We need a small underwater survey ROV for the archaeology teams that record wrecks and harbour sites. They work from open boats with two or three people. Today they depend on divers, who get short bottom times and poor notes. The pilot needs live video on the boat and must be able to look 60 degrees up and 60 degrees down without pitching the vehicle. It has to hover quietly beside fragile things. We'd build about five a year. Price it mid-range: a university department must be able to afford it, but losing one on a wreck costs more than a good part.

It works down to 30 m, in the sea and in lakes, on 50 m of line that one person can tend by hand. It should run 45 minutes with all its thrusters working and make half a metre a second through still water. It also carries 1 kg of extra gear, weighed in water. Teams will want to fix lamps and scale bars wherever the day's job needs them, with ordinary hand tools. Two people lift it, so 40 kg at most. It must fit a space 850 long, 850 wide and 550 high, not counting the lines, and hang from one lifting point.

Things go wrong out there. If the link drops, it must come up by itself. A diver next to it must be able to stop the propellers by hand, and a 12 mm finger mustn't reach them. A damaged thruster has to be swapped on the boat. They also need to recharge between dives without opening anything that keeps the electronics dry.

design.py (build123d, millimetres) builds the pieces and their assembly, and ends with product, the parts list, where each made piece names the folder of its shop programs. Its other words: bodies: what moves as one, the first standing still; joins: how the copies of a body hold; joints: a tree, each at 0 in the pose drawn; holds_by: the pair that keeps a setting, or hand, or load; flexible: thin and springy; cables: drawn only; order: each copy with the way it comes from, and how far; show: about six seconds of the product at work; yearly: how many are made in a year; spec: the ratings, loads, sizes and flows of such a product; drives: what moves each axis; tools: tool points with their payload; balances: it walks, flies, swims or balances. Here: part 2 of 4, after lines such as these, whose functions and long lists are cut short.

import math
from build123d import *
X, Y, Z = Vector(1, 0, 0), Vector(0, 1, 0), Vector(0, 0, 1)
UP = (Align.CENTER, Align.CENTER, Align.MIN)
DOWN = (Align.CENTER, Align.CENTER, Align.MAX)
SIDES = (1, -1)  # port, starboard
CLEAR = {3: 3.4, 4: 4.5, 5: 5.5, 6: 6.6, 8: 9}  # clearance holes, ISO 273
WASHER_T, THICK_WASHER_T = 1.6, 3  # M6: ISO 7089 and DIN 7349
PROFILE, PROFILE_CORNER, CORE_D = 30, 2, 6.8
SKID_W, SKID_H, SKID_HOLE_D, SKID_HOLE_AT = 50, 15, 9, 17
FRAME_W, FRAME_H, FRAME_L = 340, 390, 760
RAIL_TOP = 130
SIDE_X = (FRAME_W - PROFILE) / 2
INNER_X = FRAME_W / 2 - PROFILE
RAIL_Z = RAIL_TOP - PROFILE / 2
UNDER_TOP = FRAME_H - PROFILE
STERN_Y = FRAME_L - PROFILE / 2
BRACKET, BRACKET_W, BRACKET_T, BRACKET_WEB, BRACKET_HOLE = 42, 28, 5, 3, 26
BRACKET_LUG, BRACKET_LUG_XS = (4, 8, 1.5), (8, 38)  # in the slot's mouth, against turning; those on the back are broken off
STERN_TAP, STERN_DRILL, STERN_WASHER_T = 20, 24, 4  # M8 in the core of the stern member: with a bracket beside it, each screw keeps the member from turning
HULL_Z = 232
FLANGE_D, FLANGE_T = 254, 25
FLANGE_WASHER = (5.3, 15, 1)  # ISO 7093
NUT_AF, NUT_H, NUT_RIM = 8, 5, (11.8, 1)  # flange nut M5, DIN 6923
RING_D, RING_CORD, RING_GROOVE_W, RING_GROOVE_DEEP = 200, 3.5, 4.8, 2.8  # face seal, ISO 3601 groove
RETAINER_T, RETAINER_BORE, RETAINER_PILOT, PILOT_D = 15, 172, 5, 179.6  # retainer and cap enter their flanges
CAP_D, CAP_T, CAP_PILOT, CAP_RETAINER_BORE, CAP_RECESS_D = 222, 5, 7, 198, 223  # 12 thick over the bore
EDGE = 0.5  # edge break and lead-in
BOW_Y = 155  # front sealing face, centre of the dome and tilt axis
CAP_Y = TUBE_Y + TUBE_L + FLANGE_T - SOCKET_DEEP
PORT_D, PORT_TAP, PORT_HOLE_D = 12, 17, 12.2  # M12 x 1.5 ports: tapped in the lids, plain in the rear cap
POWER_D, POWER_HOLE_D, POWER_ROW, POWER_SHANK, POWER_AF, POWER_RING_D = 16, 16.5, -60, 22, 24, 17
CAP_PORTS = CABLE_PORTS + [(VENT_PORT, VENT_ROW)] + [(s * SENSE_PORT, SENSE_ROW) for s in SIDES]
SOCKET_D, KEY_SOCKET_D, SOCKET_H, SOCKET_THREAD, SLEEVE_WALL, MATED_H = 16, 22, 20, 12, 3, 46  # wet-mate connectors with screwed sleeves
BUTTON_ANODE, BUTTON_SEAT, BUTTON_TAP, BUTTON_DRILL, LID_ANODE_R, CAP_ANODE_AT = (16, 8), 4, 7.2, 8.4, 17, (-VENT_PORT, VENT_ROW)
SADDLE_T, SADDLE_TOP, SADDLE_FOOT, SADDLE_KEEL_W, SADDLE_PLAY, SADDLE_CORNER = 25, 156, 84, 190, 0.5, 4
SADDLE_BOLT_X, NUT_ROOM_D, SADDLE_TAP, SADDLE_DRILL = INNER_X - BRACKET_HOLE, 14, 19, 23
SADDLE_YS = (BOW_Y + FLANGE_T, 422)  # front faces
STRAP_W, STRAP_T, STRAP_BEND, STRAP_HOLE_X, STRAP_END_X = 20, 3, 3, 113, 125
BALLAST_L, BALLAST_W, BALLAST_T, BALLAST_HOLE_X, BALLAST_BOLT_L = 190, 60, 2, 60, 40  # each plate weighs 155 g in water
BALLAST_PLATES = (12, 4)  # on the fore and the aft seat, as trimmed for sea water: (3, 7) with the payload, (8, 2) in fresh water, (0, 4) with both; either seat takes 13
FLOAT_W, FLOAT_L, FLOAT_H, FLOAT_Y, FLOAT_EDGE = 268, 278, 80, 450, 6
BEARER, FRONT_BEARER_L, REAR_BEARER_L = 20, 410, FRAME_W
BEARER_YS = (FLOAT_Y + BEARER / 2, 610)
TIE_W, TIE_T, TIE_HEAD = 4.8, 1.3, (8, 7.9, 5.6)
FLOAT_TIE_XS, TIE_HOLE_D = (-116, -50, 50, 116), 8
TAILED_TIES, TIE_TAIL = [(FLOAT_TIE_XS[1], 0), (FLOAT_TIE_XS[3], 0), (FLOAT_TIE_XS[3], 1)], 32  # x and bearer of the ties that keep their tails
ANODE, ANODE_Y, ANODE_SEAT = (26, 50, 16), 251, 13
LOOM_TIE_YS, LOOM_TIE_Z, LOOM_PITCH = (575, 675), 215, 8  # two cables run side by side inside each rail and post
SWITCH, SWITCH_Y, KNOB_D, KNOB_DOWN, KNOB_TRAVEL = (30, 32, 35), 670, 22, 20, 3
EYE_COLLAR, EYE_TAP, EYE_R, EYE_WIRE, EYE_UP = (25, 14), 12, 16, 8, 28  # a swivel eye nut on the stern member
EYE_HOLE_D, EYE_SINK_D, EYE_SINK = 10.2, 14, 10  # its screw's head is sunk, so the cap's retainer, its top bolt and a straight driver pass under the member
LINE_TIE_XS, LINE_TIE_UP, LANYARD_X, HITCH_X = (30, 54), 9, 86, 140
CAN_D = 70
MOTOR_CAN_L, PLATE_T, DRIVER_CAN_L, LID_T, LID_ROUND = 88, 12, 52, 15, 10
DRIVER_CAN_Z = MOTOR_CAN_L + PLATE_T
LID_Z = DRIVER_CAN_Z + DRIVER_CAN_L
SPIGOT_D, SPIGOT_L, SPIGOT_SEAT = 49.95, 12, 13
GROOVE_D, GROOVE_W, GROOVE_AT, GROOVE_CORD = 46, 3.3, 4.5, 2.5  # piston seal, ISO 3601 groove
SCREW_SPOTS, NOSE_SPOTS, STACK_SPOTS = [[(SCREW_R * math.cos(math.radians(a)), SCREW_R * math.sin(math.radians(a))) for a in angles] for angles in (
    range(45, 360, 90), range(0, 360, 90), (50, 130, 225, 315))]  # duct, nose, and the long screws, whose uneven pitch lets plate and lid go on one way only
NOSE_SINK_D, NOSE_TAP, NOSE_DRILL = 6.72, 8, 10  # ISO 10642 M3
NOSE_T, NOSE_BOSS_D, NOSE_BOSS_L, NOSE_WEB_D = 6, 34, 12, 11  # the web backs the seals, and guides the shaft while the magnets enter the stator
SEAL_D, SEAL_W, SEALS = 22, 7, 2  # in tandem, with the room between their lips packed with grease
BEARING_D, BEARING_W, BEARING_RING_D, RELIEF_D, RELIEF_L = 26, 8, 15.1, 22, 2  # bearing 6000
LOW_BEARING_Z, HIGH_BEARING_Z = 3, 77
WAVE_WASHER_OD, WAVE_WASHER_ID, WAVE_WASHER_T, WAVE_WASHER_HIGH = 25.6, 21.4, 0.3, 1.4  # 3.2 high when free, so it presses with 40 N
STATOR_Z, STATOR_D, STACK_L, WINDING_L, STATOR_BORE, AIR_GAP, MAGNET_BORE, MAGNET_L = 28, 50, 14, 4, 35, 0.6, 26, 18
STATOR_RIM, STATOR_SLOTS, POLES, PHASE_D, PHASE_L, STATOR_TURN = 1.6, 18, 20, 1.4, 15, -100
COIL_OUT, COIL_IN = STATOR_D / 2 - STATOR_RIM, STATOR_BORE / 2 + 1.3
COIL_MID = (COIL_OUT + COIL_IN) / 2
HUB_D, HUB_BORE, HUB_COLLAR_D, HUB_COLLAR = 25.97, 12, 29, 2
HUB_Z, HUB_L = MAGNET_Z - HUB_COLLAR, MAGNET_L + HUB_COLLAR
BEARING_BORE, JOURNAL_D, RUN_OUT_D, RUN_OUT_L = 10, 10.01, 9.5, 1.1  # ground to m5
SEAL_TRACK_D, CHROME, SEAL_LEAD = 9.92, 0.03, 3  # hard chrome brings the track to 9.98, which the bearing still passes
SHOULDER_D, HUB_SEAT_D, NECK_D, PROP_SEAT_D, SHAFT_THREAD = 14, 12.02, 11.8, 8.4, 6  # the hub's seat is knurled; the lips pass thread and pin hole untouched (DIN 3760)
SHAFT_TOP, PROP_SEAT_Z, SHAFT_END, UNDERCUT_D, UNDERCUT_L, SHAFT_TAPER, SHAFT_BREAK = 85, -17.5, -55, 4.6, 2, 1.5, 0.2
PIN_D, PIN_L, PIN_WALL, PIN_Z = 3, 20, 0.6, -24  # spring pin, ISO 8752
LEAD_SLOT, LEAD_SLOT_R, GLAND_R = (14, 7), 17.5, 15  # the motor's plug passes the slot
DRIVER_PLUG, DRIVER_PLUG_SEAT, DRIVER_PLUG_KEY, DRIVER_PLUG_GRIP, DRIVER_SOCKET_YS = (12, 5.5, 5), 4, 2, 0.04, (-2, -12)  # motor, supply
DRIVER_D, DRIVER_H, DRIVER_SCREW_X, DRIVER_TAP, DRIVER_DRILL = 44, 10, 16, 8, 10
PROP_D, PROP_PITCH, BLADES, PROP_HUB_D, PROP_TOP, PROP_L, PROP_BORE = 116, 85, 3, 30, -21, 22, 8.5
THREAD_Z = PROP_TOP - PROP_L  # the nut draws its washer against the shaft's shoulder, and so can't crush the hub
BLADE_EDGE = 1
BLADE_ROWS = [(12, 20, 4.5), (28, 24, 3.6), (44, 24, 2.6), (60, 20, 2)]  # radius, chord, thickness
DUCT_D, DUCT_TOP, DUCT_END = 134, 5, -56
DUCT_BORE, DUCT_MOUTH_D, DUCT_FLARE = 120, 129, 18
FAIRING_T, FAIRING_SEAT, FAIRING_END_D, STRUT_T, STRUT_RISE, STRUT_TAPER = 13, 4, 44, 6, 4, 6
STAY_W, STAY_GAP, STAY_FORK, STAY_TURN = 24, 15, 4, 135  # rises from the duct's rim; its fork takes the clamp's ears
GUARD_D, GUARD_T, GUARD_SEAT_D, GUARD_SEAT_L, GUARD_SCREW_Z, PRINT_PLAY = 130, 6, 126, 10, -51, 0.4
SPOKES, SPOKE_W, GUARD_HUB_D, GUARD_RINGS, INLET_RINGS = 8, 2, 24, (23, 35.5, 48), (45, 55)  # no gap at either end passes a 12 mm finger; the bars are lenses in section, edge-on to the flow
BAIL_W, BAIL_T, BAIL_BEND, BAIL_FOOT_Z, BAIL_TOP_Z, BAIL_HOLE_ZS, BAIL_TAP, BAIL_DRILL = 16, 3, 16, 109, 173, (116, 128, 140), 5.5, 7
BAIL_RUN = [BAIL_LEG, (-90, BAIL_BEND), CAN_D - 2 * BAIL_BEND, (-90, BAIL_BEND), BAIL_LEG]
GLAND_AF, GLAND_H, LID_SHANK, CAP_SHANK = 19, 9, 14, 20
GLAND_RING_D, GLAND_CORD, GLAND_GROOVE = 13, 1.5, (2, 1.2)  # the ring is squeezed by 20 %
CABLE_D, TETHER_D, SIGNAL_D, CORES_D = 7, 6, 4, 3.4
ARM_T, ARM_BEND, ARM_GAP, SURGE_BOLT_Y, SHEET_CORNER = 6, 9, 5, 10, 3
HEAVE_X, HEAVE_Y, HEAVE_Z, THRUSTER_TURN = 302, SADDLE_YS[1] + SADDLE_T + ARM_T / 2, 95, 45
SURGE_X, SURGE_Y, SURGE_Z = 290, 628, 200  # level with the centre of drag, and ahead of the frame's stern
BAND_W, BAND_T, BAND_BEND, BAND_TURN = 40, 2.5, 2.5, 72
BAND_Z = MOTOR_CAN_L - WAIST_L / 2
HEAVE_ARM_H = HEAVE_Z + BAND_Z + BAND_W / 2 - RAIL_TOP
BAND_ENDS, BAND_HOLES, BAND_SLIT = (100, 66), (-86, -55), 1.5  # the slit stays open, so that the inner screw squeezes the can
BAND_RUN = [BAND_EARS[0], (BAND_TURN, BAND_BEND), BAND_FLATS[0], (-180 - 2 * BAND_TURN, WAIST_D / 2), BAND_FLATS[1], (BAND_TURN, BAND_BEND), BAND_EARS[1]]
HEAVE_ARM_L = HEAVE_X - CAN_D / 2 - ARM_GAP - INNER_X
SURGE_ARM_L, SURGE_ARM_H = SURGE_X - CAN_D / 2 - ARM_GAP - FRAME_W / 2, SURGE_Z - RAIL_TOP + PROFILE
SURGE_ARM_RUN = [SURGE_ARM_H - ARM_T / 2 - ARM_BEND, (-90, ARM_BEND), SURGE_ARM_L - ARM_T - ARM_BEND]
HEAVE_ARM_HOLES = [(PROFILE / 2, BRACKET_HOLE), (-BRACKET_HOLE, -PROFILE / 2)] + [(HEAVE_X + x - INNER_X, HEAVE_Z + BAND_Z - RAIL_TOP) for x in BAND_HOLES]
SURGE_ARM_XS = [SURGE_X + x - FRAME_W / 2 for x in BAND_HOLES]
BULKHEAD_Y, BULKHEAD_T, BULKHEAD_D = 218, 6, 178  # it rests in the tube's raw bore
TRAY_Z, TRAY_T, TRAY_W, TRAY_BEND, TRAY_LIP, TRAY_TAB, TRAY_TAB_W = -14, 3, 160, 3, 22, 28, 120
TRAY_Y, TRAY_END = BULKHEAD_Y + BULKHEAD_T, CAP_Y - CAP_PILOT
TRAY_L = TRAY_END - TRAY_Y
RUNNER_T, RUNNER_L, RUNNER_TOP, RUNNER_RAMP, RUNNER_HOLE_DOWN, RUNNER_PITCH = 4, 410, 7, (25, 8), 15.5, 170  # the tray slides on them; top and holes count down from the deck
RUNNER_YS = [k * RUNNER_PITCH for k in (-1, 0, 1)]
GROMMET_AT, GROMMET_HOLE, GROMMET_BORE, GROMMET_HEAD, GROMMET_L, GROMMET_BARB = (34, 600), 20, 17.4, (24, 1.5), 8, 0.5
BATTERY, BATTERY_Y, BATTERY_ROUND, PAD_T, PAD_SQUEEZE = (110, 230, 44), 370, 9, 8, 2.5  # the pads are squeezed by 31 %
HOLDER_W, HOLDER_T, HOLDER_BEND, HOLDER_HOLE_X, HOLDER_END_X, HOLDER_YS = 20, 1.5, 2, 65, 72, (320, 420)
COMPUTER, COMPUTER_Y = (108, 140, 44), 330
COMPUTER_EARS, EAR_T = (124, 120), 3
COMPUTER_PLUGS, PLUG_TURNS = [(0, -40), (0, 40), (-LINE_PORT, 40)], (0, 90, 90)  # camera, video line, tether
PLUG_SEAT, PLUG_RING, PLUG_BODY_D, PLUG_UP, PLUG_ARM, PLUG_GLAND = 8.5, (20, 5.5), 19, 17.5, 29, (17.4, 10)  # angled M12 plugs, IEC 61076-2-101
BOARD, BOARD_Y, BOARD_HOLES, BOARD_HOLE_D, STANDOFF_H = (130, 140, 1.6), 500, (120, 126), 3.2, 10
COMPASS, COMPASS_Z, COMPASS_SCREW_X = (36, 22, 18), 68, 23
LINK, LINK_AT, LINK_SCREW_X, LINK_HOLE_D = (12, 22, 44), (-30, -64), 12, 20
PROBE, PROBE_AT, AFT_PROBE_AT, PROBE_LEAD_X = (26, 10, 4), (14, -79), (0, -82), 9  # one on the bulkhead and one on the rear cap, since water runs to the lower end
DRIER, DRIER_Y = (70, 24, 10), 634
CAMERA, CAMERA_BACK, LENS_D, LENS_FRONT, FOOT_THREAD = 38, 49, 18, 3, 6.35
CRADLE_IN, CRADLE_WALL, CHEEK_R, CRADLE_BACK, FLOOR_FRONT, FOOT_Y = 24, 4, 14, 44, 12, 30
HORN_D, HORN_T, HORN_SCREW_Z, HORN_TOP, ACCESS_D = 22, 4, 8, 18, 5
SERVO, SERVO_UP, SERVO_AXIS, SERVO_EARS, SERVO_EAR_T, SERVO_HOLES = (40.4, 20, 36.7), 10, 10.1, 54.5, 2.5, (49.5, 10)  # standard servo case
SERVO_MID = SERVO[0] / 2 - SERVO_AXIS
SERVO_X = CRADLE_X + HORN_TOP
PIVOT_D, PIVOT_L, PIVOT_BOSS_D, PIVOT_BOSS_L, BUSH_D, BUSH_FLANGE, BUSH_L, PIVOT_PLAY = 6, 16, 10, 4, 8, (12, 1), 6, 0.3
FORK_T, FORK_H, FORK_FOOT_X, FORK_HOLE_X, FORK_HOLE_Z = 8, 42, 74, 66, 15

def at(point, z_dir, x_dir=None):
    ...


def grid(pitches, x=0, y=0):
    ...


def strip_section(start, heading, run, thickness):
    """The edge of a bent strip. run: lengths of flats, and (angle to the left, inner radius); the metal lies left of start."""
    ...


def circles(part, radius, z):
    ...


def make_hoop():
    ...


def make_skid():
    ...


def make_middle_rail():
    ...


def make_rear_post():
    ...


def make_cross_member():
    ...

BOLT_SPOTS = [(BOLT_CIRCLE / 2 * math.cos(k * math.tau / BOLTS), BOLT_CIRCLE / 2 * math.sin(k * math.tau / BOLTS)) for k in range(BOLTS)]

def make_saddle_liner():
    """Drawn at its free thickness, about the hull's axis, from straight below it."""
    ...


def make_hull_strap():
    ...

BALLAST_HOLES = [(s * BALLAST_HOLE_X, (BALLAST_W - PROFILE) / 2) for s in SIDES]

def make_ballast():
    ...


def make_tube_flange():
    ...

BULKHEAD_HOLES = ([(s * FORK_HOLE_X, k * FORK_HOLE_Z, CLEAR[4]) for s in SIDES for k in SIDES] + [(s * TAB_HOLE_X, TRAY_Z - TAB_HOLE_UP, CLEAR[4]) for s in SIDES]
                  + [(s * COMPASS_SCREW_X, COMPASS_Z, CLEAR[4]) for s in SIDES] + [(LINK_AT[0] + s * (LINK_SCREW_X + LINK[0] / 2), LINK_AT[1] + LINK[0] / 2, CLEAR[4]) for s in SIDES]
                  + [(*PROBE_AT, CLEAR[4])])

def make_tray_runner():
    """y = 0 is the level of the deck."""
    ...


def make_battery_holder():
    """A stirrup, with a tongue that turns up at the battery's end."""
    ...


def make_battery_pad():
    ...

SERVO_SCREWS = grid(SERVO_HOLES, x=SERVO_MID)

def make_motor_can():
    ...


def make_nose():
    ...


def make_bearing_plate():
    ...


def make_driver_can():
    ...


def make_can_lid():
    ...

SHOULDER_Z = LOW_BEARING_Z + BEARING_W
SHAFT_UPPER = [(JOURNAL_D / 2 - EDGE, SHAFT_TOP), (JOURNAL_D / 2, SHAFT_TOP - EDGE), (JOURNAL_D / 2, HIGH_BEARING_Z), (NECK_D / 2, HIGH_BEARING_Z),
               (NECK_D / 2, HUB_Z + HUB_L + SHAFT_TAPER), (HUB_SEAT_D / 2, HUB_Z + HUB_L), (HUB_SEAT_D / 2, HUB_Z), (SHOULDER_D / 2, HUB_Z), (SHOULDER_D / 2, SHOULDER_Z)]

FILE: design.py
SHAFT_LOWER = [(SHAFT_THREAD / 2 - EDGE, SHAFT_END), (SHAFT_THREAD / 2, SHAFT_END + EDGE), (SHAFT_THREAD / 2, THREAD_Z), (PROP_SEAT_D / 2 - SHAFT_BREAK, THREAD_Z), (PROP_SEAT_D / 2, THREAD_Z + SHAFT_BREAK),
               (PROP_SEAT_D / 2, PROP_SEAT_Z - SEAL_LEAD), (SEAL_TRACK_D / 2, PROP_SEAT_Z), (SEAL_TRACK_D / 2, LOW_BEARING_Z - SHAFT_TAPER), (JOURNAL_D / 2, LOW_BEARING_Z), (JOURNAL_D / 2, SHOULDER_Z)]
RUN_OUT_ZS = (SHOULDER_Z - RUN_OUT_L, HIGH_BEARING_Z)


def make_shaft():
    with BuildPart() as shaft:
        with BuildSketch(Plane.XZ):
            Polygon((0, SHAFT_END), *SHAFT_LOWER, *SHAFT_UPPER[::-1], (0, SHAFT_TOP), align=None)
            with Locations((UNDERCUT_D / 2, THREAD_Z)):  # the thread's relief
                Rectangle(SHAFT_THREAD, UNDERCUT_L, align=(Align.MIN, Align.MAX), mode=Mode.SUBTRACT)
            with Locations(*[(RUN_OUT_D / 2, z) for z in RUN_OUT_ZS]):  # run-outs for the grinding wheel
                Rectangle(SHOULDER_D, RUN_OUT_L, align=Align.MIN, mode=Mode.SUBTRACT)
        revolve(axis=Axis.Z)
        with Locations(at((0, 0, PIN_Z), X)):
            Hole(PIN_D / 2)
    return shaft.part


def make_rotor_hub():
    with BuildPart() as hub:
        Cylinder(HUB_COLLAR_D / 2, HUB_COLLAR, align=UP)
        Cylinder(HUB_D / 2, HUB_L, align=UP)
        Hole(HUB_BORE / 2)
        chamfer(circles(hub.part, HUB_D / 2, HUB_L) + circles(hub.part, HUB_BORE / 2, 0), EDGE)
    return hub.part


def blade_section(chord, thick):
    with BuildSketch() as lens:
        with BuildLine():
            for s in SIDES:
                ThreePointArc((-chord / 2, s * BLADE_EDGE / 2), (0, s * thick / 2), (chord / 2, s * BLADE_EDGE / 2))
                Line((s * chord / 2, -BLADE_EDGE / 2), (s * chord / 2, BLADE_EDGE / 2))
        make_face()
    return lens.sketch


def propeller(hand):
    """Even-pitch blades with a lens section, which push alike both ways; the hub's top lies on z = 0."""
    sections = [Plane.YZ.offset(r) * Pos(0, -PROP_L / 2) * Rot(0, 0, hand * math.degrees(math.atan(PROP_PITCH / (math.tau * r)))) * blade_section(chord, thick) for r, chord, thick in BLADE_ROWS]
    with BuildPart() as blade:
        loft(sections)
        Cylinder(PROP_D / 2, 4 * PROP_L, mode=Mode.INTERSECT)
    with BuildPart() as prop:
        Cylinder(PROP_HUB_D / 2, PROP_L, align=DOWN)
        fillet(circles(prop.part, PROP_HUB_D / 2, -PROP_L), 2)
        with PolarLocations(0, BLADES, start_angle=90):
            add(blade.part)
        CounterSinkHole(PROP_BORE / 2, PROP_BORE / 2 + EDGE, counter_sink_angle=90)
        Box(PIN_L + 1, PIN_D + PRINT_PLAY, PROP_TOP - PIN_Z + PIN_D / 2, align=DOWN, mode=Mode.SUBTRACT)  # seat of the drive pin
    return prop.part


def make_right_propeller():
    return propeller(1)


def make_left_propeller():
    return propeller(-1)


def finger_grid(rings, count, inner, outer, turn=0):
    """Rings and spokes between z = 0 and z = -GUARD_T."""
    lens = Pos(0, -GUARD_T / 2) * Rot(0, 0, 90) * blade_section(GUARD_T, SPOKE_W)
    with BuildPart() as spoke:
        extrude(Plane.YZ.offset(inner) * lens, amount=outer - inner, dir=X)
    with BuildPart() as bars:
        with PolarLocations(0, count, start_angle=turn):
            add(spoke.part)
        for ring in rings:
            revolve(Rot(0, 0, turn + 180 / count / 2) * (Plane.XZ * Pos(ring, 0) * lens), Axis.Z)
    return bars.part


def duct_strut():
    """From the fairing to the duct's wall, tapered to both edges."""
    can, wall, foot = CAN_D / 2, DUCT_D / 2 - 2, FAIRING_SEAT - NOSE_T - FAIRING_T
    heel, crown, rim = can + 2 * STRUT_T, DUCT_TOP + STRUT_RISE, DUCT_TOP - 2
    half = lambda top: [(BLADE_EDGE / 2, foot), (STRUT_T / 2, foot + STRUT_TAPER), (STRUT_T / 2, top - STRUT_TAPER), (BLADE_EDGE / 2, top)]
    with BuildPart() as strut:
        for x, top in (can - FAIRING_SEAT, crown), (heel, crown), (wall, rim):
            with BuildSketch(Plane.YZ.offset(x)):
                Polygon(*half(top), *[(-y, z) for y, z in half(top)[::-1]], align=None)
        loft(ruled=True)
        with Locations((0, 0, -NOSE_T)):  # clear of the can
            Box(CAN_D + 2 * EDGE, CAN_D, CAN_D, align=UP, mode=Mode.SUBTRACT)
    return strut.part


def make_duct():
    r, bore, can, seat = DUCT_D / 2, DUCT_BORE / 2, CAN_D / 2, GUARD_SEAT_D / 2
    under, fork = -NOSE_T - FAIRING_T, BAND_Z - BAND_W / 2 - EDGE
    inlet, arm = finger_grid(INLET_RINGS, 4, INLET_RINGS[0], r - 1, 45), duct_strut()
    with BuildPart() as duct:
        with BuildSketch(Plane.XZ) as wall:
            with BuildLine():
                Polyline((DUCT_MOUTH_D / 2, DUCT_TOP), (r, DUCT_TOP), (r, DUCT_END), (seat, DUCT_END), (seat, DUCT_END + GUARD_SEAT_L), (bore, DUCT_END + GUARD_SEAT_L), (bore, DUCT_TOP - DUCT_FLARE))
                TangentArc((bore, DUCT_TOP - DUCT_FLARE), (DUCT_MOUTH_D / 2, DUCT_TOP), tangent=(0, 1))
            make_face()
            fillet(wall.vertices().group_by(Axis.Y)[-1], 1)
            Polygon((NOSE_BOSS_D / 2 + PRINT_PLAY / 2, -NOSE_T), (NOSE_BOSS_D / 2 + PRINT_PLAY / 2, under), (FAIRING_END_D / 2, under), (can, -NOSE_T - FAIRING_SEAT - 1), (can, -NOSE_T), align=None)
        revolve(axis=Axis.Z)
        with PolarLocations(0, 4):
            add(arm)
        with Locations((0, 0, DUCT_TOP - 1)):  # finger guard in the mouth, with a rib between each two struts
            add(inlet)
        with BuildSketch(Plane.XY.offset(DUCT_TOP - GUARD_T)):  # stay
            Circle(r)
            Circle(bore, mode=Mode.SUBTRACT)
            Rectangle(DUCT_D, STAY_W, STAY_TURN, align=(Align.MIN, Align.CENTER), mode=Mode.INTERSECT)
        extrude(amount=fork + STAY_FORK - DUCT_TOP + GUARD_T)
        with Locations(Location((0, 0, fork), STAY_TURN)):
            Box(DUCT_D, STAY_GAP, STAY_FORK, align=(Align.MIN, Align.CENTER, Align.MIN), mode=Mode.SUBTRACT)
        with Locations(*[at((x, y, under), -Z) for x, y in SCREW_SPOTS]):
            CounterBoreHole(CLEAR[4] / 2, 4, FAIRING_T - FAIRING_SEAT)
        with Locations(*[Rot(0, 0, a) * at((r, 0, GUARD_SCREW_Z), X) for a in range(0, 360, 90)]):
            CounterBoreHole(CLEAR[3] / 2, 3.2, EDGE, r - bore)
    return duct.part


def make_duct_guard():
    """The face that meets the duct lies on z = 0."""
    bore, spigot = DUCT_BORE / 2, (GUARD_SEAT_D - PRINT_PLAY) / 2
    outlet = finger_grid(GUARD_RINGS, SPOKES, GUARD_HUB_D / 2 - 1, bore + 1)
    with BuildPart() as guard:
        Cylinder(GUARD_D / 2, GUARD_T, align=DOWN)
        Cylinder(spigot, GUARD_SEAT_L - PRINT_PLAY, align=UP)
        chamfer(circles(guard.part, spigot, GUARD_SEAT_L - PRINT_PLAY), EDGE)
        fillet(circles(guard.part, GUARD_D / 2, -GUARD_T), 2)
        Hole(bore)
        add(outlet)
        Cylinder(GUARD_HUB_D / 2, GUARD_T, align=DOWN)
        Cylinder(GUARD_HUB_D / 2 - SPOKE_W, GUARD_T / 2, align=DOWN, mode=Mode.SUBTRACT)  # room for the shaft's end
        with PolarLocations(bore - 2, 4):  # bosses for the screws
            with Locations((0, 0, -GUARD_T)):
                Box(8, 8, GUARD_T + GUARD_SEAT_L - 1, align=UP)
        with Locations(*[Rot(0, 0, a) * at((spigot, 0, GUARD_SCREW_Z - DUCT_END), X) for a in range(0, 360, 90)]):
            Hole(1.15, 10)  # pilots for 2.9 screws
    return guard.part


def make_bail():
    section = strip_section((-CAN_D / 2, 0), 90, BAIL_RUN, BAIL_T)
    with BuildPart() as bail:
        extrude(section, amount=BAIL_W / 2, both=True)
        with Locations(*[at((0, z - BAIL_FOOT_Z, 0), X) for z in BAIL_HOLE_ZS]):
            Hole(CLEAR[3] / 2)
    return bail.part


def make_clamp_band():
    """A slit collar: the long ear is bolted to the arm, and the short one is drawn towards it to grip the can."""
    section = strip_section((-BAND_ENDS[0], ARM_T / 2), 0, BAND_RUN, BAND_T)
    with BuildPart() as band:
        extrude(section, amount=BAND_W / 2, both=True)
        with Locations(*[at((x, 0, 0), Y) for x in BAND_HOLES]):
            Hole(CLEAR[6] / 2)
    return band.part


def make_heave_arm():
    """A bracket on the rail holds each, with screws 58 apart."""
    under = HEAVE_ARM_H - BAND_W
    tail = [(0, SADDLE_TOP - RAIL_TOP), (-BRACKET, 0), (-BRACKET, -PROFILE), (-SADDLE_PLAY, -PROFILE)]
    with BuildPart() as arm:
        with BuildSketch() as face:
            Polygon((-SADDLE_PLAY, 0), (PROFILE, 0), (PROFILE, under), (HEAVE_ARM_L, under), (HEAVE_ARM_L, HEAVE_ARM_H), (0, HEAVE_ARM_H), *tail, align=None)
            corners = face.vertices().sort_by_distance((0, 0, 0))
            fillet(corners[1:], SHEET_CORNER)
            fillet(face.vertices().sort_by_distance((0, 0, 0))[0], PROFILE_CORNER)
            with Locations(*HEAVE_ARM_HOLES):
                Circle(CLEAR[6] / 2, mode=Mode.SUBTRACT)
        extrude(amount=ARM_T / 2, both=True)
    return arm.part


def make_surge_arm():
    """An angle whose leg is bolted to the outside of the middle rail."""
    section = strip_section((ARM_T, 0), 90, SURGE_ARM_RUN, ARM_T)
    with BuildPart() as arm:
        extrude(section, amount=BAND_W / 2, both=True)
        with Locations(*[at((0, PROFILE / 2, s * SURGE_BOLT_Y), X) for s in SIDES], *[at((x, SURGE_ARM_H, 0), Y) for x in SURGE_ARM_XS]):
            Cylinder(CLEAR[6] / 2, 2 * ARM_T, mode=Mode.SUBTRACT)
    return arm.part


# ---------------------------------------------------------------- bought parts
def make_cap_screw(d, length):
    head, key = {3: (5.5, 2.5), 4: (7, 3), 5: (8.5, 4), 6: (10, 5), 8: (13, 6)}[d]
    with BuildPart() as screw:
        Cylinder(head / 2, d, align=UP)
        Cylinder(d / 2, length, align=DOWN)
        chamfer(circles(screw.part, head / 2, d) + circles(screw.part, d / 2, -length), d / 10)
        with BuildSketch(Plane.XY.offset(d)):
            RegularPolygon(key / 2, 6, major_radius=False)
        extrude(amount=-0.55 * d, mode=Mode.SUBTRACT)
    return screw.part


def make_round_screw(d, length, tapping=False):
    head, high, key = {2.9: (5.5, 2.4, 2), 3: (5.7, 1.65, 2), 3.5: (6.6, 2.9, 2.5), 8: (14, 4.4, 5), FOOT_THREAD: (11.1, 3.4, 4)}[d]
    with BuildPart() as screw:
        Cylinder(head / 2, high, align=UP)
        fillet(circles(screw.part, head / 2, high), 0.6 * high if tapping else 0.85 * high)
        Cylinder(d / 2, length, align=DOWN)
        chamfer(circles(screw.part, d / 2, -length), d * (0.4 if tapping else 0.1))
        with BuildSketch(Plane.XY.offset(high)):
            RegularPolygon(key / 2, 6, major_radius=False)
        extrude(amount=-0.6 * high, mode=Mode.SUBTRACT)
    return screw.part


def make_nose_screw():
    d, length = 3, 12
    with BuildPart() as screw:
        Cone(d / 2, NOSE_SINK_D / 2, (NOSE_SINK_D - d) / 2, align=DOWN)
        Cylinder(d / 2, length, align=DOWN)
        chamfer(circles(screw.part, d / 2, -length), d / 10)
        with BuildSketch():
            RegularPolygon(1, 6, major_radius=False)
        extrude(amount=-1.3, mode=Mode.SUBTRACT)
    return screw.part


def make_lock_nut(d):
    flats, hexagon, high = {3: (5.5, 2.4, 4), 4: (7, 3.2, 5), 6: (10, 5.2, 7)}[d]
    with BuildPart() as nut:
        with BuildSketch():
            RegularPolygon(flats / 2, 6, major_radius=False)
        extrude(amount=hexagon)
        Cylinder(0.47 * flats, high, align=UP)
        chamfer(circles(nut.part, 0.47 * flats, high), d / 10)
        Hole(d / 2)
    return nut.part


def make_flange_nut():
    """Its flats face x."""
    with BuildPart() as nut:
        with BuildSketch():
            RegularPolygon(NUT_AF / 2, 6, major_radius=False, rotation=30)
        extrude(amount=NUT_H)
        Cylinder(NUT_RIM[0] / 2, NUT_RIM[1], align=UP)
        with Locations((0, 0, NUT_RIM[1])):
            Cone(NUT_RIM[0] / 2, NUT_AF / 2 - 0.1, 0.8, align=UP)
        Hole(5 / 2)
    return nut.part


def make_port_nut(d):
    with BuildPart() as nut:
        with BuildSketch():
            RegularPolygon(0.75 * d, 6, major_radius=False)
        extrude(amount=d / 2)
        Hole(d / 2)
    return nut.part


def make_sleeve(bore, outside, high):
    with BuildPart() as sleeve:
        Cylinder(outside / 2, high, align=UP)
        Hole(bore / 2)
    return sleeve.part


def make_o_ring(bore, cord):
    with BuildPart() as ring:
        Torus((bore + cord) / 2, cord / 2)
    return ring.part


def make_pin(d, length):
    with BuildPart() as pin:
        Cylinder(d / 2, length, align=UP)
        chamfer(pin.edges().filter_by(GeomType.CIRCLE), d / 10)
    return pin.part


def make_drive_pin():
    with BuildPart() as pin:
        Cylinder(PIN_D / 2, PIN_L, align=UP)
        chamfer(pin.edges().filter_by(GeomType.CIRCLE), PIN_WALL, PIN_WALL / 2)
        Hole(PIN_D / 2 - PIN_WALL)
        with Locations((0, -PIN_D / 2)):
            Box(0.6 * PIN_WALL, PIN_D, PIN_L, align=UP, mode=Mode.SUBTRACT)
    return pin.part


def make_wave_washer():
    wave, turns = (WAVE_WASHER_HIGH - WAVE_WASHER_T) / 2, [math.radians(a) for a in range(0, 360, 10)]
    rims = [Edge.make_spline([(d / 2 * math.cos(a), d / 2 * math.sin(a), wave + wave * math.cos(3 * a)) for a in turns], periodic=True) for d in (WAVE_WASHER_ID, WAVE_WASHER_OD)]
    with BuildPart() as washer:
        extrude(Face.make_surface_from_curves(*rims), amount=WAVE_WASHER_T, dir=Z)
    return washer.part


def make_grommet():
    r, bore, head, catch = GROMMET_HOLE / 2, GROMMET_BORE / 2, GROMMET_HEAD[0] / 2, -TRAY_T - 0.2
    with BuildPart() as grommet:
        with BuildSketch(Plane.XZ):
            Polygon((bore, GROMMET_HEAD[1]), (head, GROMMET_HEAD[1]), (head, 0), (r - 0.1, 0), (r - 0.1, catch), (r + GROMMET_BARB, catch), (r - GROMMET_BARB, -GROMMET_L), (bore, -GROMMET_L), align=None)
        revolve(axis=Axis.Z)
        fillet(circles(grommet.part, bore, GROMMET_HEAD[1]), 1)
        with PolarLocations(r, 6):  # slits between the barbs
            Box(r - 2, 1.5, GROMMET_L, align=DOWN, mode=Mode.SUBTRACT)
    return grommet.part


def make_hammer_nut():
    long, wide, thick, bevel, rib = 16, 7.8, 4.2, 1.8, 1.6
    with BuildPart() as nut:
        with BuildSketch(Plane.YZ):
            Polygon((-long / 2, 0), (-long / 2, bevel - thick), (bevel - long / 2, -thick), (long / 2 - bevel, -thick), (long / 2, bevel - thick), (long / 2, 0), align=None)
        extrude(amount=wide / 2, both=True)
        for length, high, mode in (long, -thick, Mode.INTERSECT), (wide, rib, Mode.ADD):
            with BuildSketch() as plan:
                Rectangle(wide, length)
                fillet([v for v in plan.vertices() if v.X * v.Y > 0], wide * 0.45)  # two corners are round, so that it turns one way
            extrude(amount=high, mode=mode)
        Hole(3)
    return nut.part


def make_ballast_bolt():
    head = make_hammer_nut()
    with BuildPart() as bolt:
        add(head)
        with Locations((0, 0, head.bounding_box().min.Z)):
            Cylinder(3, BALLAST_BOLT_L - head.bounding_box().min.Z, align=UP)
        chamfer(circles(bolt.part, 3, BALLAST_BOLT_L), EDGE)
    return bolt.part


def make_corner_bracket():
    with BuildPart() as bracket:
        with BuildSketch(Plane.XZ):
            Polygon((0, 0), (BRACKET, 0), (BRACKET, BRACKET_T), (BRACKET_T, BRACKET), (0, BRACKET), align=None)
        extrude(amount=BRACKET_W / 2, both=True)
        with Locations((BRACKET_T, 0, BRACKET_T)):
            Box(BRACKET, BRACKET_W - 2 * BRACKET_WEB, BRACKET, align=(Align.MIN, Align.CENTER, Align.MIN), mode=Mode.SUBTRACT)
        with Locations(at((BRACKET_HOLE, 0, 0), Z), at((0, 0, BRACKET_HOLE), X)):
            Cylinder(CLEAR[6] / 2, BRACKET_T, align=UP, mode=Mode.SUBTRACT)
        with Locations(*[(x, 0) for x in BRACKET_LUG_XS]):
            Box(*BRACKET_LUG, align=DOWN)
    return bracket.part


def make_stator():
    with BuildPart() as stack:
        Cylinder(STATOR_D / 2, STACK_L, align=UP)
        Hole(STATOR_BORE / 2)
        with PolarLocations(STATOR_BORE / 2, STATOR_SLOTS):  # slot mouths between the teeth
            Box(2.4, 1.2, STACK_L, align=UP, mode=Mode.SUBTRACT)
    return stack.part


def make_windings():
    with BuildPart() as windings:
        with Locations((0, 0, -WINDING_L), (0, 0, STACK_L)):
            Cylinder(COIL_OUT, WINDING_L, align=UP)
            Cylinder(COIL_IN, WINDING_L, align=UP, mode=Mode.SUBTRACT)
        ends = windings.edges().filter_by(GeomType.CIRCLE).group_by(Axis.Z)
        chamfer(ends[0] + ends[-1], 0.3 * WINDING_L)
        with Locations((0, 0, -WINDING_L), (0, 0, STACK_L + WINDING_L)):
            with PolarLocations(COIL_MID, STATOR_SLOTS):  # between the coils
                Box(COIL_OUT - COIL_IN + 2, 0.5 + STATOR_D / 150, 1.5 * WINDING_L, mode=Mode.SUBTRACT)
    return windings.part


def make_phase_leads():
    with BuildPart() as leads:
        with Locations((0, 0, STACK_L + WINDING_L)):
            with PolarLocations(COIL_MID, 3, 180 - 180 / STATOR_SLOTS, 3 * 360 / STATOR_SLOTS):
                Cylinder(PHASE_D / 2, PHASE_L, align=UP)
    return leads.part


def make_magnet_rotor():
    outer = STATOR_BORE / 2 - AIR_GAP
    with BuildPart() as rotor:
        with Locations((0, 0, STACK_L / 2)):
            Cylinder(outer, MAGNET_L)
            Cylinder(MAGNET_BORE / 2, MAGNET_L, mode=Mode.SUBTRACT)
            with PolarLocations(outer, POLES):  # between the magnets
                Box(1.1 * (outer - MAGNET_BORE / 2), 0.5, MAGNET_L, mode=Mode.SUBTRACT)
    return rotor.part


def make_shaft_seal():
    """The open side, with the lip, faces the water at +z."""
    r, room = BEARING_BORE / 2, (SEAL_D - BEARING_BORE) / 2
    case = [(0.93, 0), (1, 0.1), (1, 0.9), (0.93, 1), (0.76, 1), (0.72, 0.95), (0.72, 0.28)]
    lip = [(0.3, 0.28), (0.25, 0.42), (0.3, 0.56), (0.3, 0.76), (0.36, 0.8), (0.36, 0.88), (0.3, 0.95), (0.23, 0.95), (-0.02, 0.72), (0.205, 0.28), (0.22, 0)]
    with BuildPart() as seal:
        with BuildSketch(Plane.XZ):
            Polygon(*[(r + a * room, b * SEAL_W) for a, b in case], *[(r + a * SEAL_W, b * SEAL_W) for a, b in lip], align=None)
        revolve(axis=Axis.Z)
    return seal.part


def plug_section(key, grip=0):
    """One corner is cut off, at the end that key names, so that the two plugs can't be swapped or turned."""
    with BuildSketch() as section:
        Rectangle(DRIVER_PLUG[0] - 1 + grip, DRIVER_PLUG[1] - 1 + grip)
        chamfer([v for v in section.vertices() if v.X * key > 0 and v.Y > 0], DRIVER_PLUG_KEY)
    return section.sketch


def make_motor_driver():
    sockets = [Pos(0, y, DRIVER_H) * plug_section(key) for y, key in zip(DRIVER_SOCKET_YS, SIDES)]
    with BuildPart() as driver:
        Cylinder(DRIVER_D / 2, DRIVER_H, align=UP)
        with Locations((0, LEAD_SLOT_R + LEAD_SLOT[1] / 2)):  # notch for the motor's leads
            Box(LEAD_SLOT[0], 2 * LEAD_SLOT[1], DRIVER_H, align=UP, mode=Mode.SUBTRACT)
        with GridLocations(2 * DRIVER_SCREW_X, 0, 2, 1):
            Hole(CLEAR[3] / 2)
        for socket in sockets:
            extrude(socket, amount=-DRIVER_PLUG_SEAT, mode=Mode.SUBTRACT)
    return driver.part


def make_driver_plug(key):
    section = plug_section(key, DRIVER_PLUG_GRIP)
    with BuildPart() as plug:
        Box(*DRIVER_PLUG, align=UP)
        extrude(section, amount=-DRIVER_PLUG_SEAT)
    return plug.part


def port_fitting(high, body=PORT_D, bore=0, shank=CAP_SHANK, d=PORT_D, flats=GLAND_AF, ring=GLAND_RING_D):
    """A hexagon on a fine-threaded shank, with a groove for its O-ring underneath."""
    with BuildPart() as fitting:
        with BuildSketch():
            RegularPolygon(flats / 2, 6, major_radius=False)
        extrude(amount=5)
        Cylinder(body / 2, high, align=UP)
        Cylinder(ring / 2 + GLAND_GROOVE[0], GLAND_GROOVE[1], align=UP, mode=Mode.SUBTRACT)
        Cylinder(ring / 2, GLAND_GROOVE[1], align=UP)
        Cylinder(d / 2, shank, align=DOWN)
        chamfer(circles(fitting.part, body / 2, high) + circles(fitting.part, d / 2, -shank), 1)
        if bore:
            Hole(bore / 2)
    return fitting.part


def make_lid_penetrator():  # the epoxy that seals it on its cable is drawn as part of the body
    return port_fitting(GLAND_H, bore=CABLE_D, shank=LID_SHANK)


def make_cap_socket(sleeve):  # its contacts and their key aren't drawn
    return port_fitting(SOCKET_H, sleeve)


def make_power_socket():
    return port_fitting(SOCKET_H, KEY_SOCKET_D, shank=POWER_SHANK, d=POWER_D, flats=POWER_AF, ring=POWER_RING_D)


def make_wet_plug(socket, tail):
    """A moulded plug in a fluted sleeve that screws on its socket; z = 0 is the socket's face."""
    r, top = socket / 2 + SLEEVE_WALL, MATED_H - SOCKET_H
    with BuildPart() as plug:
        with BuildSketch(Plane.XZ):
            Polygon((0, 0), (socket / 2, 0), (socket / 2, -SOCKET_THREAD), (r, -SOCKET_THREAD), (r, top / 3), (socket / 2, top / 3 + SLEEVE_WALL), (tail / 2, top), (0, top), align=None)
        revolve(axis=Axis.Z)
        with PolarLocations(r + 1, 8):
            Cylinder(2, 2 * top, mode=Mode.SUBTRACT)
    return plug.part


def make_vent_plug():
    return port_fitting(2 * GLAND_H)


def make_relief_valve():
    blank = port_fitting(2 * GLAND_H, SOCKET_D)
    with BuildPart() as valve:
        add(blank)
        with Locations(*[Rot(0, 0, a) * at((SOCKET_D / 2, 0, 1.5 * GLAND_H), X) for a in range(0, 360, 90)]):  # outlets, behind the poppet
            Hole(2, 3)
    return valve.part


def make_depth_sensor():
    blank = port_fitting(GLAND_H)
    with BuildPart() as sensor:
        add(blank)
        with Locations((0, 0, GLAND_H)):
            Hole(1.6, 3)
    return sensor.part

def make_tether_eye():
    with BuildPart() as eye:
        Cylinder(EYE_COLLAR[0] / 2, EYE_COLLAR[1], align=UP)
        chamfer(circles(eye.part, EYE_COLLAR[0] / 2, EYE_COLLAR[1]), 1)
        with Locations(at((0, 0, EYE_UP), X, Z)):
            Torus(EYE_R, EYE_WIRE / 2)
        Cylinder(8 / 2, EYE_TAP, align=UP, mode=Mode.SUBTRACT)
    return eye.part


def make_button_anode():
    with BuildPart() as anode:
        Cylinder(BUTTON_ANODE[0] / 2, BUTTON_ANODE[1], align=UP)
        fillet(circles(anode.part, BUTTON_ANODE[0] / 2, BUTTON_ANODE[1]), 2)
        with Locations((0, 0, BUTTON_ANODE[1])):
            CounterBoreHole(CLEAR[4] / 2, 4, BUTTON_ANODE[1] - BUTTON_SEAT)
    return anode.part


def make_anode():
    with BuildPart() as anode:
        Box(*ANODE, align=UP)
        fillet(anode.edges().filter_by(Axis.Z), 6)
        with Locations((0, 0, ANODE[2])):
            CounterBoreHole(CLEAR[6] / 2, 6, ANODE[2] - ANODE_SEAT)
    return anode.part


def make_top_knob():
    with BuildPart() as knob:
        Cylinder(9.5, 8, align=UP)
        fillet(circles(knob.part, 9.5, 8), 2)
        with PolarLocations(10, 12):
            Cylinder(1.2, 8, align=UP, mode=Mode.SUBTRACT)
        Cylinder(4.21, 5, align=UP, mode=Mode.SUBTRACT)
    return knob.part


def make_stop_switch():
    with BuildPart() as box:
        Box(*SWITCH, align=DOWN)
        fillet(box.edges().filter_by(Axis.X), 3)
        Hole(CLEAR[6] / 2)
        with Locations(at((SWITCH[0] / 2, 0, -KNOB_DOWN), X)):
            Hole(5.05, 6 + KNOB_TRAVEL)
    return box.part


def make_stop_knob():
    with BuildPart() as knob:
        with Locations((0, 0, KNOB_TRAVEL)):
            Cylinder(KNOB_D / 2, 8, align=UP)
            fillet(circles(knob.part, KNOB_D / 2, KNOB_TRAVEL + 8), 5)
            Cylinder(5, 6 + KNOB_TRAVEL, align=DOWN)
    return knob.part


def cable_tie(width, height, bundle=0, spread=0, tail=0, lean=0):
    """Drawn round a width x height section, and round a cable of that diameter on top, or two that lie spread apart; the head lies at -x, and the tail runs on from it, leaning towards +x."""
    crown = bundle / 4 + spread / 2
    with BuildPart() as tie:
        with BuildSketch() as loop:
            if bundle:
                Polygon((-width / 2, -height / 2), (width / 2, -height / 2), (width / 2, height / 2), (crown, height / 2 + bundle), (-crown, height / 2 + bundle), (-width / 2, height / 2), align=None)
            else:
                Rectangle(width, height)
            inside = loop.sketch
            offset(amount=TIE_T)
            add(inside, mode=Mode.SUBTRACT)
        extrude(amount=TIE_W / 2, both=True)
        with Locations((-width / 2, TIE_HEAD[0] / 2 - height / 2)):
            Box(TIE_HEAD[2], TIE_HEAD[0], TIE_HEAD[1], align=(Align.MAX, Align.CENTER, Align.CENTER))
            if tail:
                with Locations(Location((-TIE_HEAD[2] / 2, 1 - TIE_HEAD[0] / 2, 0) if lean else (-TIE_HEAD[2] / 2, 0, 0), lean)):
                    Box(TIE_T, tail, TIE_W, align=(Align.CENTER, Align.MAX, Align.CENTER))
    return tie.part


def make_line_connector():
    with BuildPart() as connector:
        with BuildSketch(Plane.XZ):
            Polygon((2, 0), (4, 0), (9, 12), (9, 30), (10.5, 30), (10.5, 46), (9, 46), (9, 54), (4, 64), (2, 64), align=None)
        revolve(axis=Axis.Z)
        with Locations((0, 0, 38)):  # flutes of the locking sleeve
            with PolarLocations(11.5, 8):
                Cylinder(2, 18, mode=Mode.SUBTRACT)
    return connector.part


def make_battery():
    with BuildPart() as pack:
        Box(*BATTERY, align=DOWN)
        fillet(pack.edges().filter_by(Axis.Y), BATTERY_ROUND)
    return pack.part


def eared_box(size, ears, corner):
    with BuildPart() as box:
        Box(*size, align=UP)
        fillet(box.edges().filter_by(Axis.Z), corner)
        with BuildSketch():
            for x, y in ears:
                with Locations((x / 2, y)):
                    RectangleRounded(abs(x) + 10, 10, 2)
            with Locations(*ears):
                Circle(CLEAR[4] / 2, mode=Mode.SUBTRACT)
        extrude(amount=EAR_T)
    return box.part


def make_computer():
    case = eared_box(COMPUTER, grid(COMPUTER_EARS), 5)
    with BuildPart() as computer:
        add(case)
        with Locations(*[(x, y, COMPUTER[2]) for x, y in COMPUTER_PLUGS]):
            Hole(PORT_D / 2, PLUG_SEAT + 1)
    return computer.part


def make_computer_plug():  # its ring turns on the body, and is drawn as part of it
    """z = 0 is the computer's face; the lead leaves along +x."""
    r = PLUG_BODY_D / 2
    with BuildPart() as plug:
        Cylinder(PORT_D / 2, PLUG_SEAT, align=DOWN)
        Cylinder(PLUG_RING[0] / 2, PLUG_RING[1], align=UP)
        Cylinder(r, PLUG_UP + r, align=UP)
        fillet(circles(plug.part, r, PLUG_UP + r), r / 2)
        with Locations(at((0, 0, PLUG_UP), X)):
            Cylinder(PLUG_GLAND[0] / 2, PLUG_ARM, align=UP)
        with Locations(at((PLUG_ARM, 0, PLUG_UP), X)):
            Hole(SIGNAL_D / 2 + EDGE, PLUG_GLAND[1])
    return plug.part


def make_compass():
    return eared_box(COMPASS, [(s * COMPASS_SCREW_X, 0) for s in SIDES], 3)


def make_battery_link():
    return eared_box(LINK, [(s * (LINK_SCREW_X + LINK[0] / 2), LINK[0] / 2) for s in SIDES], 3)


def make_leak_probe():
    with BuildPart() as probe:
        Box(*PROBE, align=UP)
        Hole(CLEAR[4] / 2)
    return probe.part


def make_desiccant():
    with BuildPart() as sachet:
        Box(*DRIER, align=UP)
        fillet(sachet.edges(), 3)
    return sachet.part


def make_standoff():
    with BuildPart() as standoff:
        with BuildSketch():
            RegularPolygon(2.75, 6, major_radius=False, rotation=30)
        extrude(amount=STANDOFF_H)
        Hole(1.5)
    return standoff.part


def make_camera():
    """The lens's pupil is the origin."""
    with BuildPart() as camera:
        with Locations((0, CAMERA_BACK - CAMERA / 2, 0)):
            Box(CAMERA, CAMERA, CAMERA)
        fillet(camera.edges().filter_by(Axis.Y), 3)
        with Locations(at((0, -LENS_FRONT, 0), -Y)):
            Cylinder(LENS_D / 2, CAMERA_BACK - CAMERA + LENS_FRONT, align=DOWN)
            Cylinder(LENS_D / 2 + 2, 5, align=DOWN)
            Cone(LENS_D / 4, LENS_D / 2, 1.5, align=DOWN, mode=Mode.SUBTRACT)
        with Locations((0, FOOT_Y, -CAMERA / 2)):  # 1/4-20 foot
            Cylinder(FOOT_THREAD / 2, 8, align=UP, mode=Mode.SUBTRACT)
    return camera.part


def make_servo_case():
    with BuildPart() as case:
        with Locations((SERVO_MID, 0, SERVO_UP)):
            Box(*SERVO, align=DOWN)
        fillet(case.edges().filter_by(Axis.Z), 1)
        with BuildSketch():
            with Locations((SERVO_MID, 0)):
                RectangleRounded(SERVO_EARS, SERVO[1], 1.6)
            with Locations(*SERVO_SCREWS):
                Circle(2.2, mode=Mode.SUBTRACT)
        extrude(amount=SERVO_EAR_T)
        with Locations((0, 0, SERVO_UP)):
            Cylinder(6.5, 1.6, align=UP)
            Cylinder(3, 4, mode=Mode.SUBTRACT)
    return case.part


def make_servo_output():
    with BuildPart() as output:
        with Locations((0, 0, HORN_TOP)):
            Cylinder(HORN_D / 2, HORN_T, align=DOWN)
            Cylinder(2.95, HORN_TOP - SERVO_UP + 2, align=DOWN)
        with GridLocations(0, 2 * HORN_SCREW_Z, 1, 2):
            Hole(1.5)
    return output.part


def make_pivot_bush():
    with BuildPart() as bush:
        Cylinder(BUSH_FLANGE[0] / 2, BUSH_FLANGE[1], align=UP)
        Cylinder(BUSH_D / 2, BUSH_L - BUSH_FLANGE[1], align=DOWN)
        Hole(PIVOT_D / 2 + 0.03)
    return bush.part


# ---------------------------------------------------------------- places
CROSS_AT = [(PROFILE / 2, SKID_H + PROFILE / 2), (STERN_Y, SKID_H + PROFILE / 2), (SADDLE_YS[0] + SADDLE_T + PROFILE / 2, RAIL_Z), (SADDLE_YS[1] - PROFILE / 2, RAIL_Z), (STERN_Y, FRAME_H - PROFILE / 2)]
CROSS_MEMBERS = [at((-INNER_X, y, z), X, Y) for y, z in CROSS_AT]  # the last is the stern member
CROSS_BRACED = [Z, Z, Y, -Y, -Z]  # the side of each cross member that its brackets lie on
SIDE_CORNERS = [(PROFILE, SKID_H, Y, Z), (FRAME_L - PROFILE, SKID_H, -Y, Z), (PROFILE, RAIL_TOP - PROFILE, Y, -Z), (FRAME_L - PROFILE, RAIL_TOP - PROFILE, -Y, -Z), (FRAME_L - PROFILE, UNDER_TOP, -Y, -Z)]
FRAME_BRACKETS = ([at((s * SIDE_X, y, z), b, a) for y, z, a, b in SIDE_CORNERS for s in SIDES]
                  + [at(Vector(s * INNER_X, y, z) + b * PROFILE / 2, b, X * -s) for (y, z), b in zip(CROSS_AT, CROSS_BRACED) for s in SIDES])
ARM_BRACKETS = [at((s * SIDE_X, HEAVE_Y + ARM_T / 2, RAIL_TOP), Z, Y) for s in SIDES]
# Each saddle screw passes a bracket on the rail, so each end of a hull member hangs on two screws, 107 or 113 apart, with the saddle between them
SADDLE_BRACKETS = [at((s * INNER_X, y, RAIL_Z), X * -s, out) for y, out in ((SADDLE_YS[0], -Y), (HEAVE_Y + ARM_T / 2, Y)) for s in SIDES]
BRACKETS = FRAME_BRACKETS + ARM_BRACKETS + SADDLE_BRACKETS
SADDLES = [at((0, y + SADDLE_T, HULL_Z), -Y, X) for y in SADDLE_YS]
STRAP_SEATS = [Pos(s * STRAP_HOLE_X, y + SADDLE_T / 2, SADDLE_TOP + STRAP_T) for y in SADDLE_YS for s in SIDES]
STERN_SEATS = [at((s * FRAME_W / 2, *CROSS_AT[-1]), X * s) for s in SIDES]
EYE_SEAT, EYE_SCREW_SEAT = Pos(0, STERN_Y, FRAME_H), at((0, STERN_Y, UNDER_TOP + EYE_SINK), -Z)
BALLAST_STACKS = [at((0, CROSS_AT[2][0] + BALLAST_HOLES[0][1], RAIL_TOP - PROFILE), -Z, X), at((0, STERN_Y - BALLAST_HOLES[0][1], SKID_H + PROFILE), Z, X)]
BALLAST_PLACES = [stack * Pos(0, 0, k * BALLAST_T) for stack, count in zip(BALLAST_STACKS, BALLAST_PLATES) for k in range(count)]

# Each seat is a spot on a profile's face (z out of it, x along the slot) and the thickness clamped there.
FOOT_SEATS = [(b * at((BRACKET_HOLE, 0, 0), Z, X), BRACKET_T) for b in BRACKETS]
BACK_SEATS = [(b * at((0, 0, BRACKET_HOLE), X, Z), BRACKET_T) for b in FRAME_BRACKETS]
SURGE_SEATS = [(at((s * FRAME_W / 2, SURGE_Y + k * SURGE_BOLT_Y, RAIL_Z), X * s, Y), ARM_T) for s in SIDES for k in SIDES]
SADDLE_SEATS = [(at((s * SADDLE_BOLT_X, SADDLE_YS[0] + SADDLE_T, RAIL_Z), -Y, X), SADDLE_T + BRACKET_T) for s in SIDES]
TAIL_SEATS = [(at((s * SADDLE_BOLT_X, SADDLE_YS[1], RAIL_Z), Y, X), SADDLE_T + ARM_T + BRACKET_T) for s in SIDES]
BEARER_SEATS = [(at((s * SIDE_X, y, UNDER_TOP), -Z, Y), BEARER) for y in BEARER_YS for s in SIDES]
ANODE_SEATS = [(at((s * SIDE_X, ANODE_Y, UNDER_TOP), -Z, Y), ANODE_SEAT) for s in SIDES]
BALLAST_SEATS = [(stack * Pos(x, y), count * BALLAST_T) for stack, count in zip(BALLAST_STACKS, BALLAST_PLATES) for x, y in BALLAST_HOLES]
SWITCH_SEAT = (at((SIDE_X, SWITCH_Y, UNDER_TOP), -Z, Y), SWITCH[2])
SHORT_SEATS = FOOT_SEATS + BACK_SEATS
WASHER_SEATS = SADDLE_SEATS + BEARER_SEATS + SURGE_SEATS + [SWITCH_SEAT]
SEATS = SHORT_SEATS + WASHER_SEATS + TAIL_SEATS + ANODE_SEATS  # each screw goes right through its hammer nut, and stops short of the slot's floor


def heads(seats, washer=0):
    return [seat * Pos(0, 0, grip + washer) for seat, grip in seats]


THRUSTERS = ([Pos(s * HEAVE_X, HEAVE_Y, HEAVE_Z) * Rot(0, 0, s * THRUSTER_TURN) for s in SIDES]
             + [at((s * SURGE_X, SURGE_Y + BAND_Z, SURGE_Z), -Y, X) * Rot(0, 0, s * THRUSTER_TURN) for s in SIDES])
CLAMPS = [at((s * HEAVE_X, HEAVE_Y, HEAVE_Z + BAND_Z), Z * -s, X * s) for s in SIDES] + [at((s * SURGE_X, SURGE_Y, SURGE_Z), Y * -s, X * s) for s in SIDES]
DUCTS = [t * Rot(0, 0, (s - 1) * THRUSTER_TURN) for t, s in zip(THRUSTERS, SIDES * 2)]  # each stay points at its arm
MOTORS = [t * Pos(0, 0, STATOR_Z) * Rot(0, 0, STATOR_TURN) for t in THRUSTERS]
FLIP = Rot(180, 0, 0)
GROOVE_MID = GROOVE_AT + GROOVE_W / 2
CAN_RING_ZS = (GROOVE_MID, MOTOR_CAN_L - GROOVE_MID, DRIVER_CAN_Z + GROOVE_MID, LID_Z - GROOVE_MID)
DRIVER_Z = DRIVER_CAN_Z + SPIGOT_L
GUARD_SCREWS = [Rot(0, 0, a) * at((DUCT_D / 2 - EDGE, 0, GUARD_SCREW_Z), X) for a in range(0, 360, 90)]
BAIL_SCREWS = [at((s * (CAN_D / 2 + BAIL_T), 0, z), X * s) for s in SIDES for z in BAIL_HOLE_ZS]
BAND_GRIP = ARM_T / 2 + BAND_T

BOW = at((0, BOW_Y, HULL_Z), -Y, X)
STERN = at((0, CAP_Y, HULL_Z), Y, -X)
FLANGE_BOLTS = [end * Pos(x, y, RETAINER_T) for end in (BOW, STERN) for x, y in BOLT_SPOTS]
FLANGE_NUTS = [end * Pos(x, y, -FLANGE_T) * FLIP for end in (BOW, STERN) for x, y in BOLT_SPOTS]
PORTS = [t * Pos(0, -GLAND_R, LID_Z + LID_T) for t in THRUSTERS] + [STERN * Pos(x, y, CAP_T) for x, y in CAP_PORTS]
PORT_NUTS = [STERN * Pos(x, y, -CAP_PILOT) * FLIP for x, y in CAP_PORTS]
POWER_PORT = STERN * Pos(0, POWER_ROW, CAP_T)
AFT_PROBE = STERN * Pos(*AFT_PROBE_AT, -CAP_PILOT) * FLIP
BUTTON_SEATS = [t * Pos(0, LID_ANODE_R, LID_Z + LID_T) for t in THRUSTERS] + [STERN * Pos(*CAP_ANODE_AT, CAP_T)]
DECK_Z = HULL_Z + TRAY_Z
TRAY = Pos(0, TRAY_Y, DECK_Z - TRAY_T)
RUNNER_SCREWS = [at((s * TRAY_W / 2, TRAY_Y + TRAY_L / 2 + y, DECK_Z - RUNNER_HOLE_DOWN), X * s) for s in SIDES for y in RUNNER_YS]
BULKHEAD = at((0, TRAY_Y, HULL_Z), -Y, X)
BOARD_Z = DECK_Z + STANDOFF_H
BATTERY_Z = DECK_Z - TRAY_T - PAD_T + PAD_SQUEEZE
COMPUTER_SOCKETS = [Location((x, COMPUTER_Y + y, DECK_Z + COMPUTER[2]), turn) for (x, y), turn in zip(COMPUTER_PLUGS, PLUG_TURNS)]
TILT_AT = Pos(0, BOW_Y, HULL_Z)
SERVO_AT = TILT_AT * at((-SERVO_X, 0, 0), X, Y)
# M4 screws with lock nuts: the place of the head, and the thickness between head and nut
BULKHEAD_BOLTS = [(BULKHEAD * Pos(x, y, BULKHEAD_T + front), BULKHEAD_T + front + back) for (x, y, d), (front, back) in zip(BULKHEAD_HOLES, [(FORK_T, 0)] * 4 + [(0, TRAY_T)] * 2 + [(EAR_T, 0)] * 4 + [(0, PROBE[2])])]
DECK_BOLTS = ([(Pos(x, y, DECK_Z + EAR_T), EAR_T + TRAY_T) for x, y in grid(COMPUTER_EARS, y=COMPUTER_Y)]
              + [(Pos(s * HOLDER_HOLE_X, y, DECK_Z), TRAY_T + HOLDER_T) for y in HOLDER_YS for s in SIDES])
FLOAT_TIE_H = BEARER + FLOAT_H
FLOAT_TIE_Z = UNDER_TOP - BEARER + FLOAT_TIE_H / 2
CUT_TIES = [at((x, y, FLOAT_TIE_Z), X * s, Y * s) for k, (y, s) in enumerate(zip(BEARER_YS, SIDES)) for x in FLOAT_TIE_XS if (x, k) not in TAILED_TIES]
LOOM_TIES = [place for s in SIDES for place in (*[at((s * SIDE_X, y, RAIL_Z), Y * -s, Z) for y in LOOM_TIE_YS], at((s * SIDE_X, STERN_Y, LOOM_TIE_Z), Z * s, Y))]
LINE_TIES = [at((x, *CROSS_AT[-1]), X, -Z) for x in LINE_TIE_XS]
LINE_CONNECTOR = (225, 768, 437)

if __name__ == "__main__":
    hoop, skid, rail, post, cross = make_hoop(), make_skid(), make_middle_rail(), make_rear_post(), make_cross_member()
    bracket, hammer_nut, plain_washer, thick_washer = make_corner_bracket(), make_hammer_nut(), make_sleeve(6.4, 12, WASHER_T), make_sleeve(6.4, 17, THICK_WASHER_T)
    flange, holder, pad, anode, standoff = make_tube_flange(), make_battery_holder(), make_battery_pad(), make_anode(), make_standoff()
    motor_can, nose, plate, driver_can, lid = make_motor_can(), make_nose(), make_bearing_plate(), make_driver_can(), make_can_lid()
    shaft, hub, stator, magnets, seal, driver = make_shaft(), make_rotor_hub(), make_stator(), make_magnet_rotor(), make_shaft_seal(), make_motor_driver()
    windings, phase_leads, wave_washer, computer_plug = make_windings(), make_phase_leads(), make_wave_washer(), make_computer_plug()
    right, left, duct, guard, bail = make_right_propeller(), make_left_propeller(), make_duct(), make_duct_guard(), make_bail()
    band, heave_arm, surge_arm, drive_pin = make_clamp_band(), make_heave_arm(), make_surge_arm(), make_drive_pin()
    lid_penetrator, cap_socket, port_nut, button_anode = make_lid_penetrator(), make_cap_socket(SOCKET_D), make_port_nut(PORT_D), make_button_anode()
    thruster_plug, motor_plug, supply_plug, flange_nut = make_wet_plug(SOCKET_D, CABLE_D + 3), make_driver_plug(1), make_driver_plug(-1), make_flange_nut()
    strap, liner, ballast, ballast_bolt, runner = make_hull_strap(), make_saddle_liner(), make_ballast(), make_ballast_bolt(), make_tray_runner()
    inner_ring, outer_ring = make_sleeve(BEARING_BORE, BEARING_RING_D, BEARING_W), make_sleeve(BEARING_RING_D + 0.1, BEARING_D, BEARING_W)
    hull_ring, can_ring, port_ring = make_o_ring(RING_D, RING_CORD), make_o_ring(GROOVE_D, GROOVE_CORD), make_o_ring(GLAND_RING_D, GLAND_CORD)
    screw = {size: make_cap_screw(*size) for size in [(3, 6), (3, 8), (3, 16), (4, 10), (4, 12), (4, 16), (4, 20), (4, 80), (5, 50), (6, 12), (6, 16), (6, 20), (6, 30), (6, 40), (6, 45), (8, 30)]}
    nut = {d: make_lock_nut(d) for d in (3, 4, 6)}
    washer, stern_washer = make_sleeve(*FLANGE_WASHER), make_sleeve(8.4, 21, STERN_WASHER_T)
    stern_screw, runner_screw, nose_screw = make_round_screw(8, 50), make_round_screw(3, 12), make_nose_screw()
    bail_screw, guard_screw, servo_screw = make_round_screw(3, 8), make_round_screw(2.9, 9.5, True), make_round_screw(3.5, 9.5, True)
    float_tie, rail_tie = cable_tie(BEARER, FLOAT_TIE_H), cable_tie(PROFILE, PROFILE, CABLE_D)
    tailed_tie, loom_tie = cable_tie(BEARER, FLOAT_TIE_H, tail=TIE_TAIL), cable_tie(PROFILE, PROFILE, CABLE_D, LOOM_PITCH)
    line_tie, leak_probe = cable_tie(PROFILE, PROFILE, SIGNAL_D, 2 * LINE_TIE_UP), make_leak_probe()
    assembly = Compound(children=[
        *[Pos(s * SIDE_X, PROFILE / 2, SKID_H) * hoop for s in SIDES],  # Hoop
        *[at((s * SIDE_X, FRAME_L, SKID_H / 2), -Y, X) * skid for s in SIDES],  # Skid
        *[at((s * SIDE_X, PROFILE, RAIL_Z), Y, X) * rail for s in SIDES],  # Middle rail
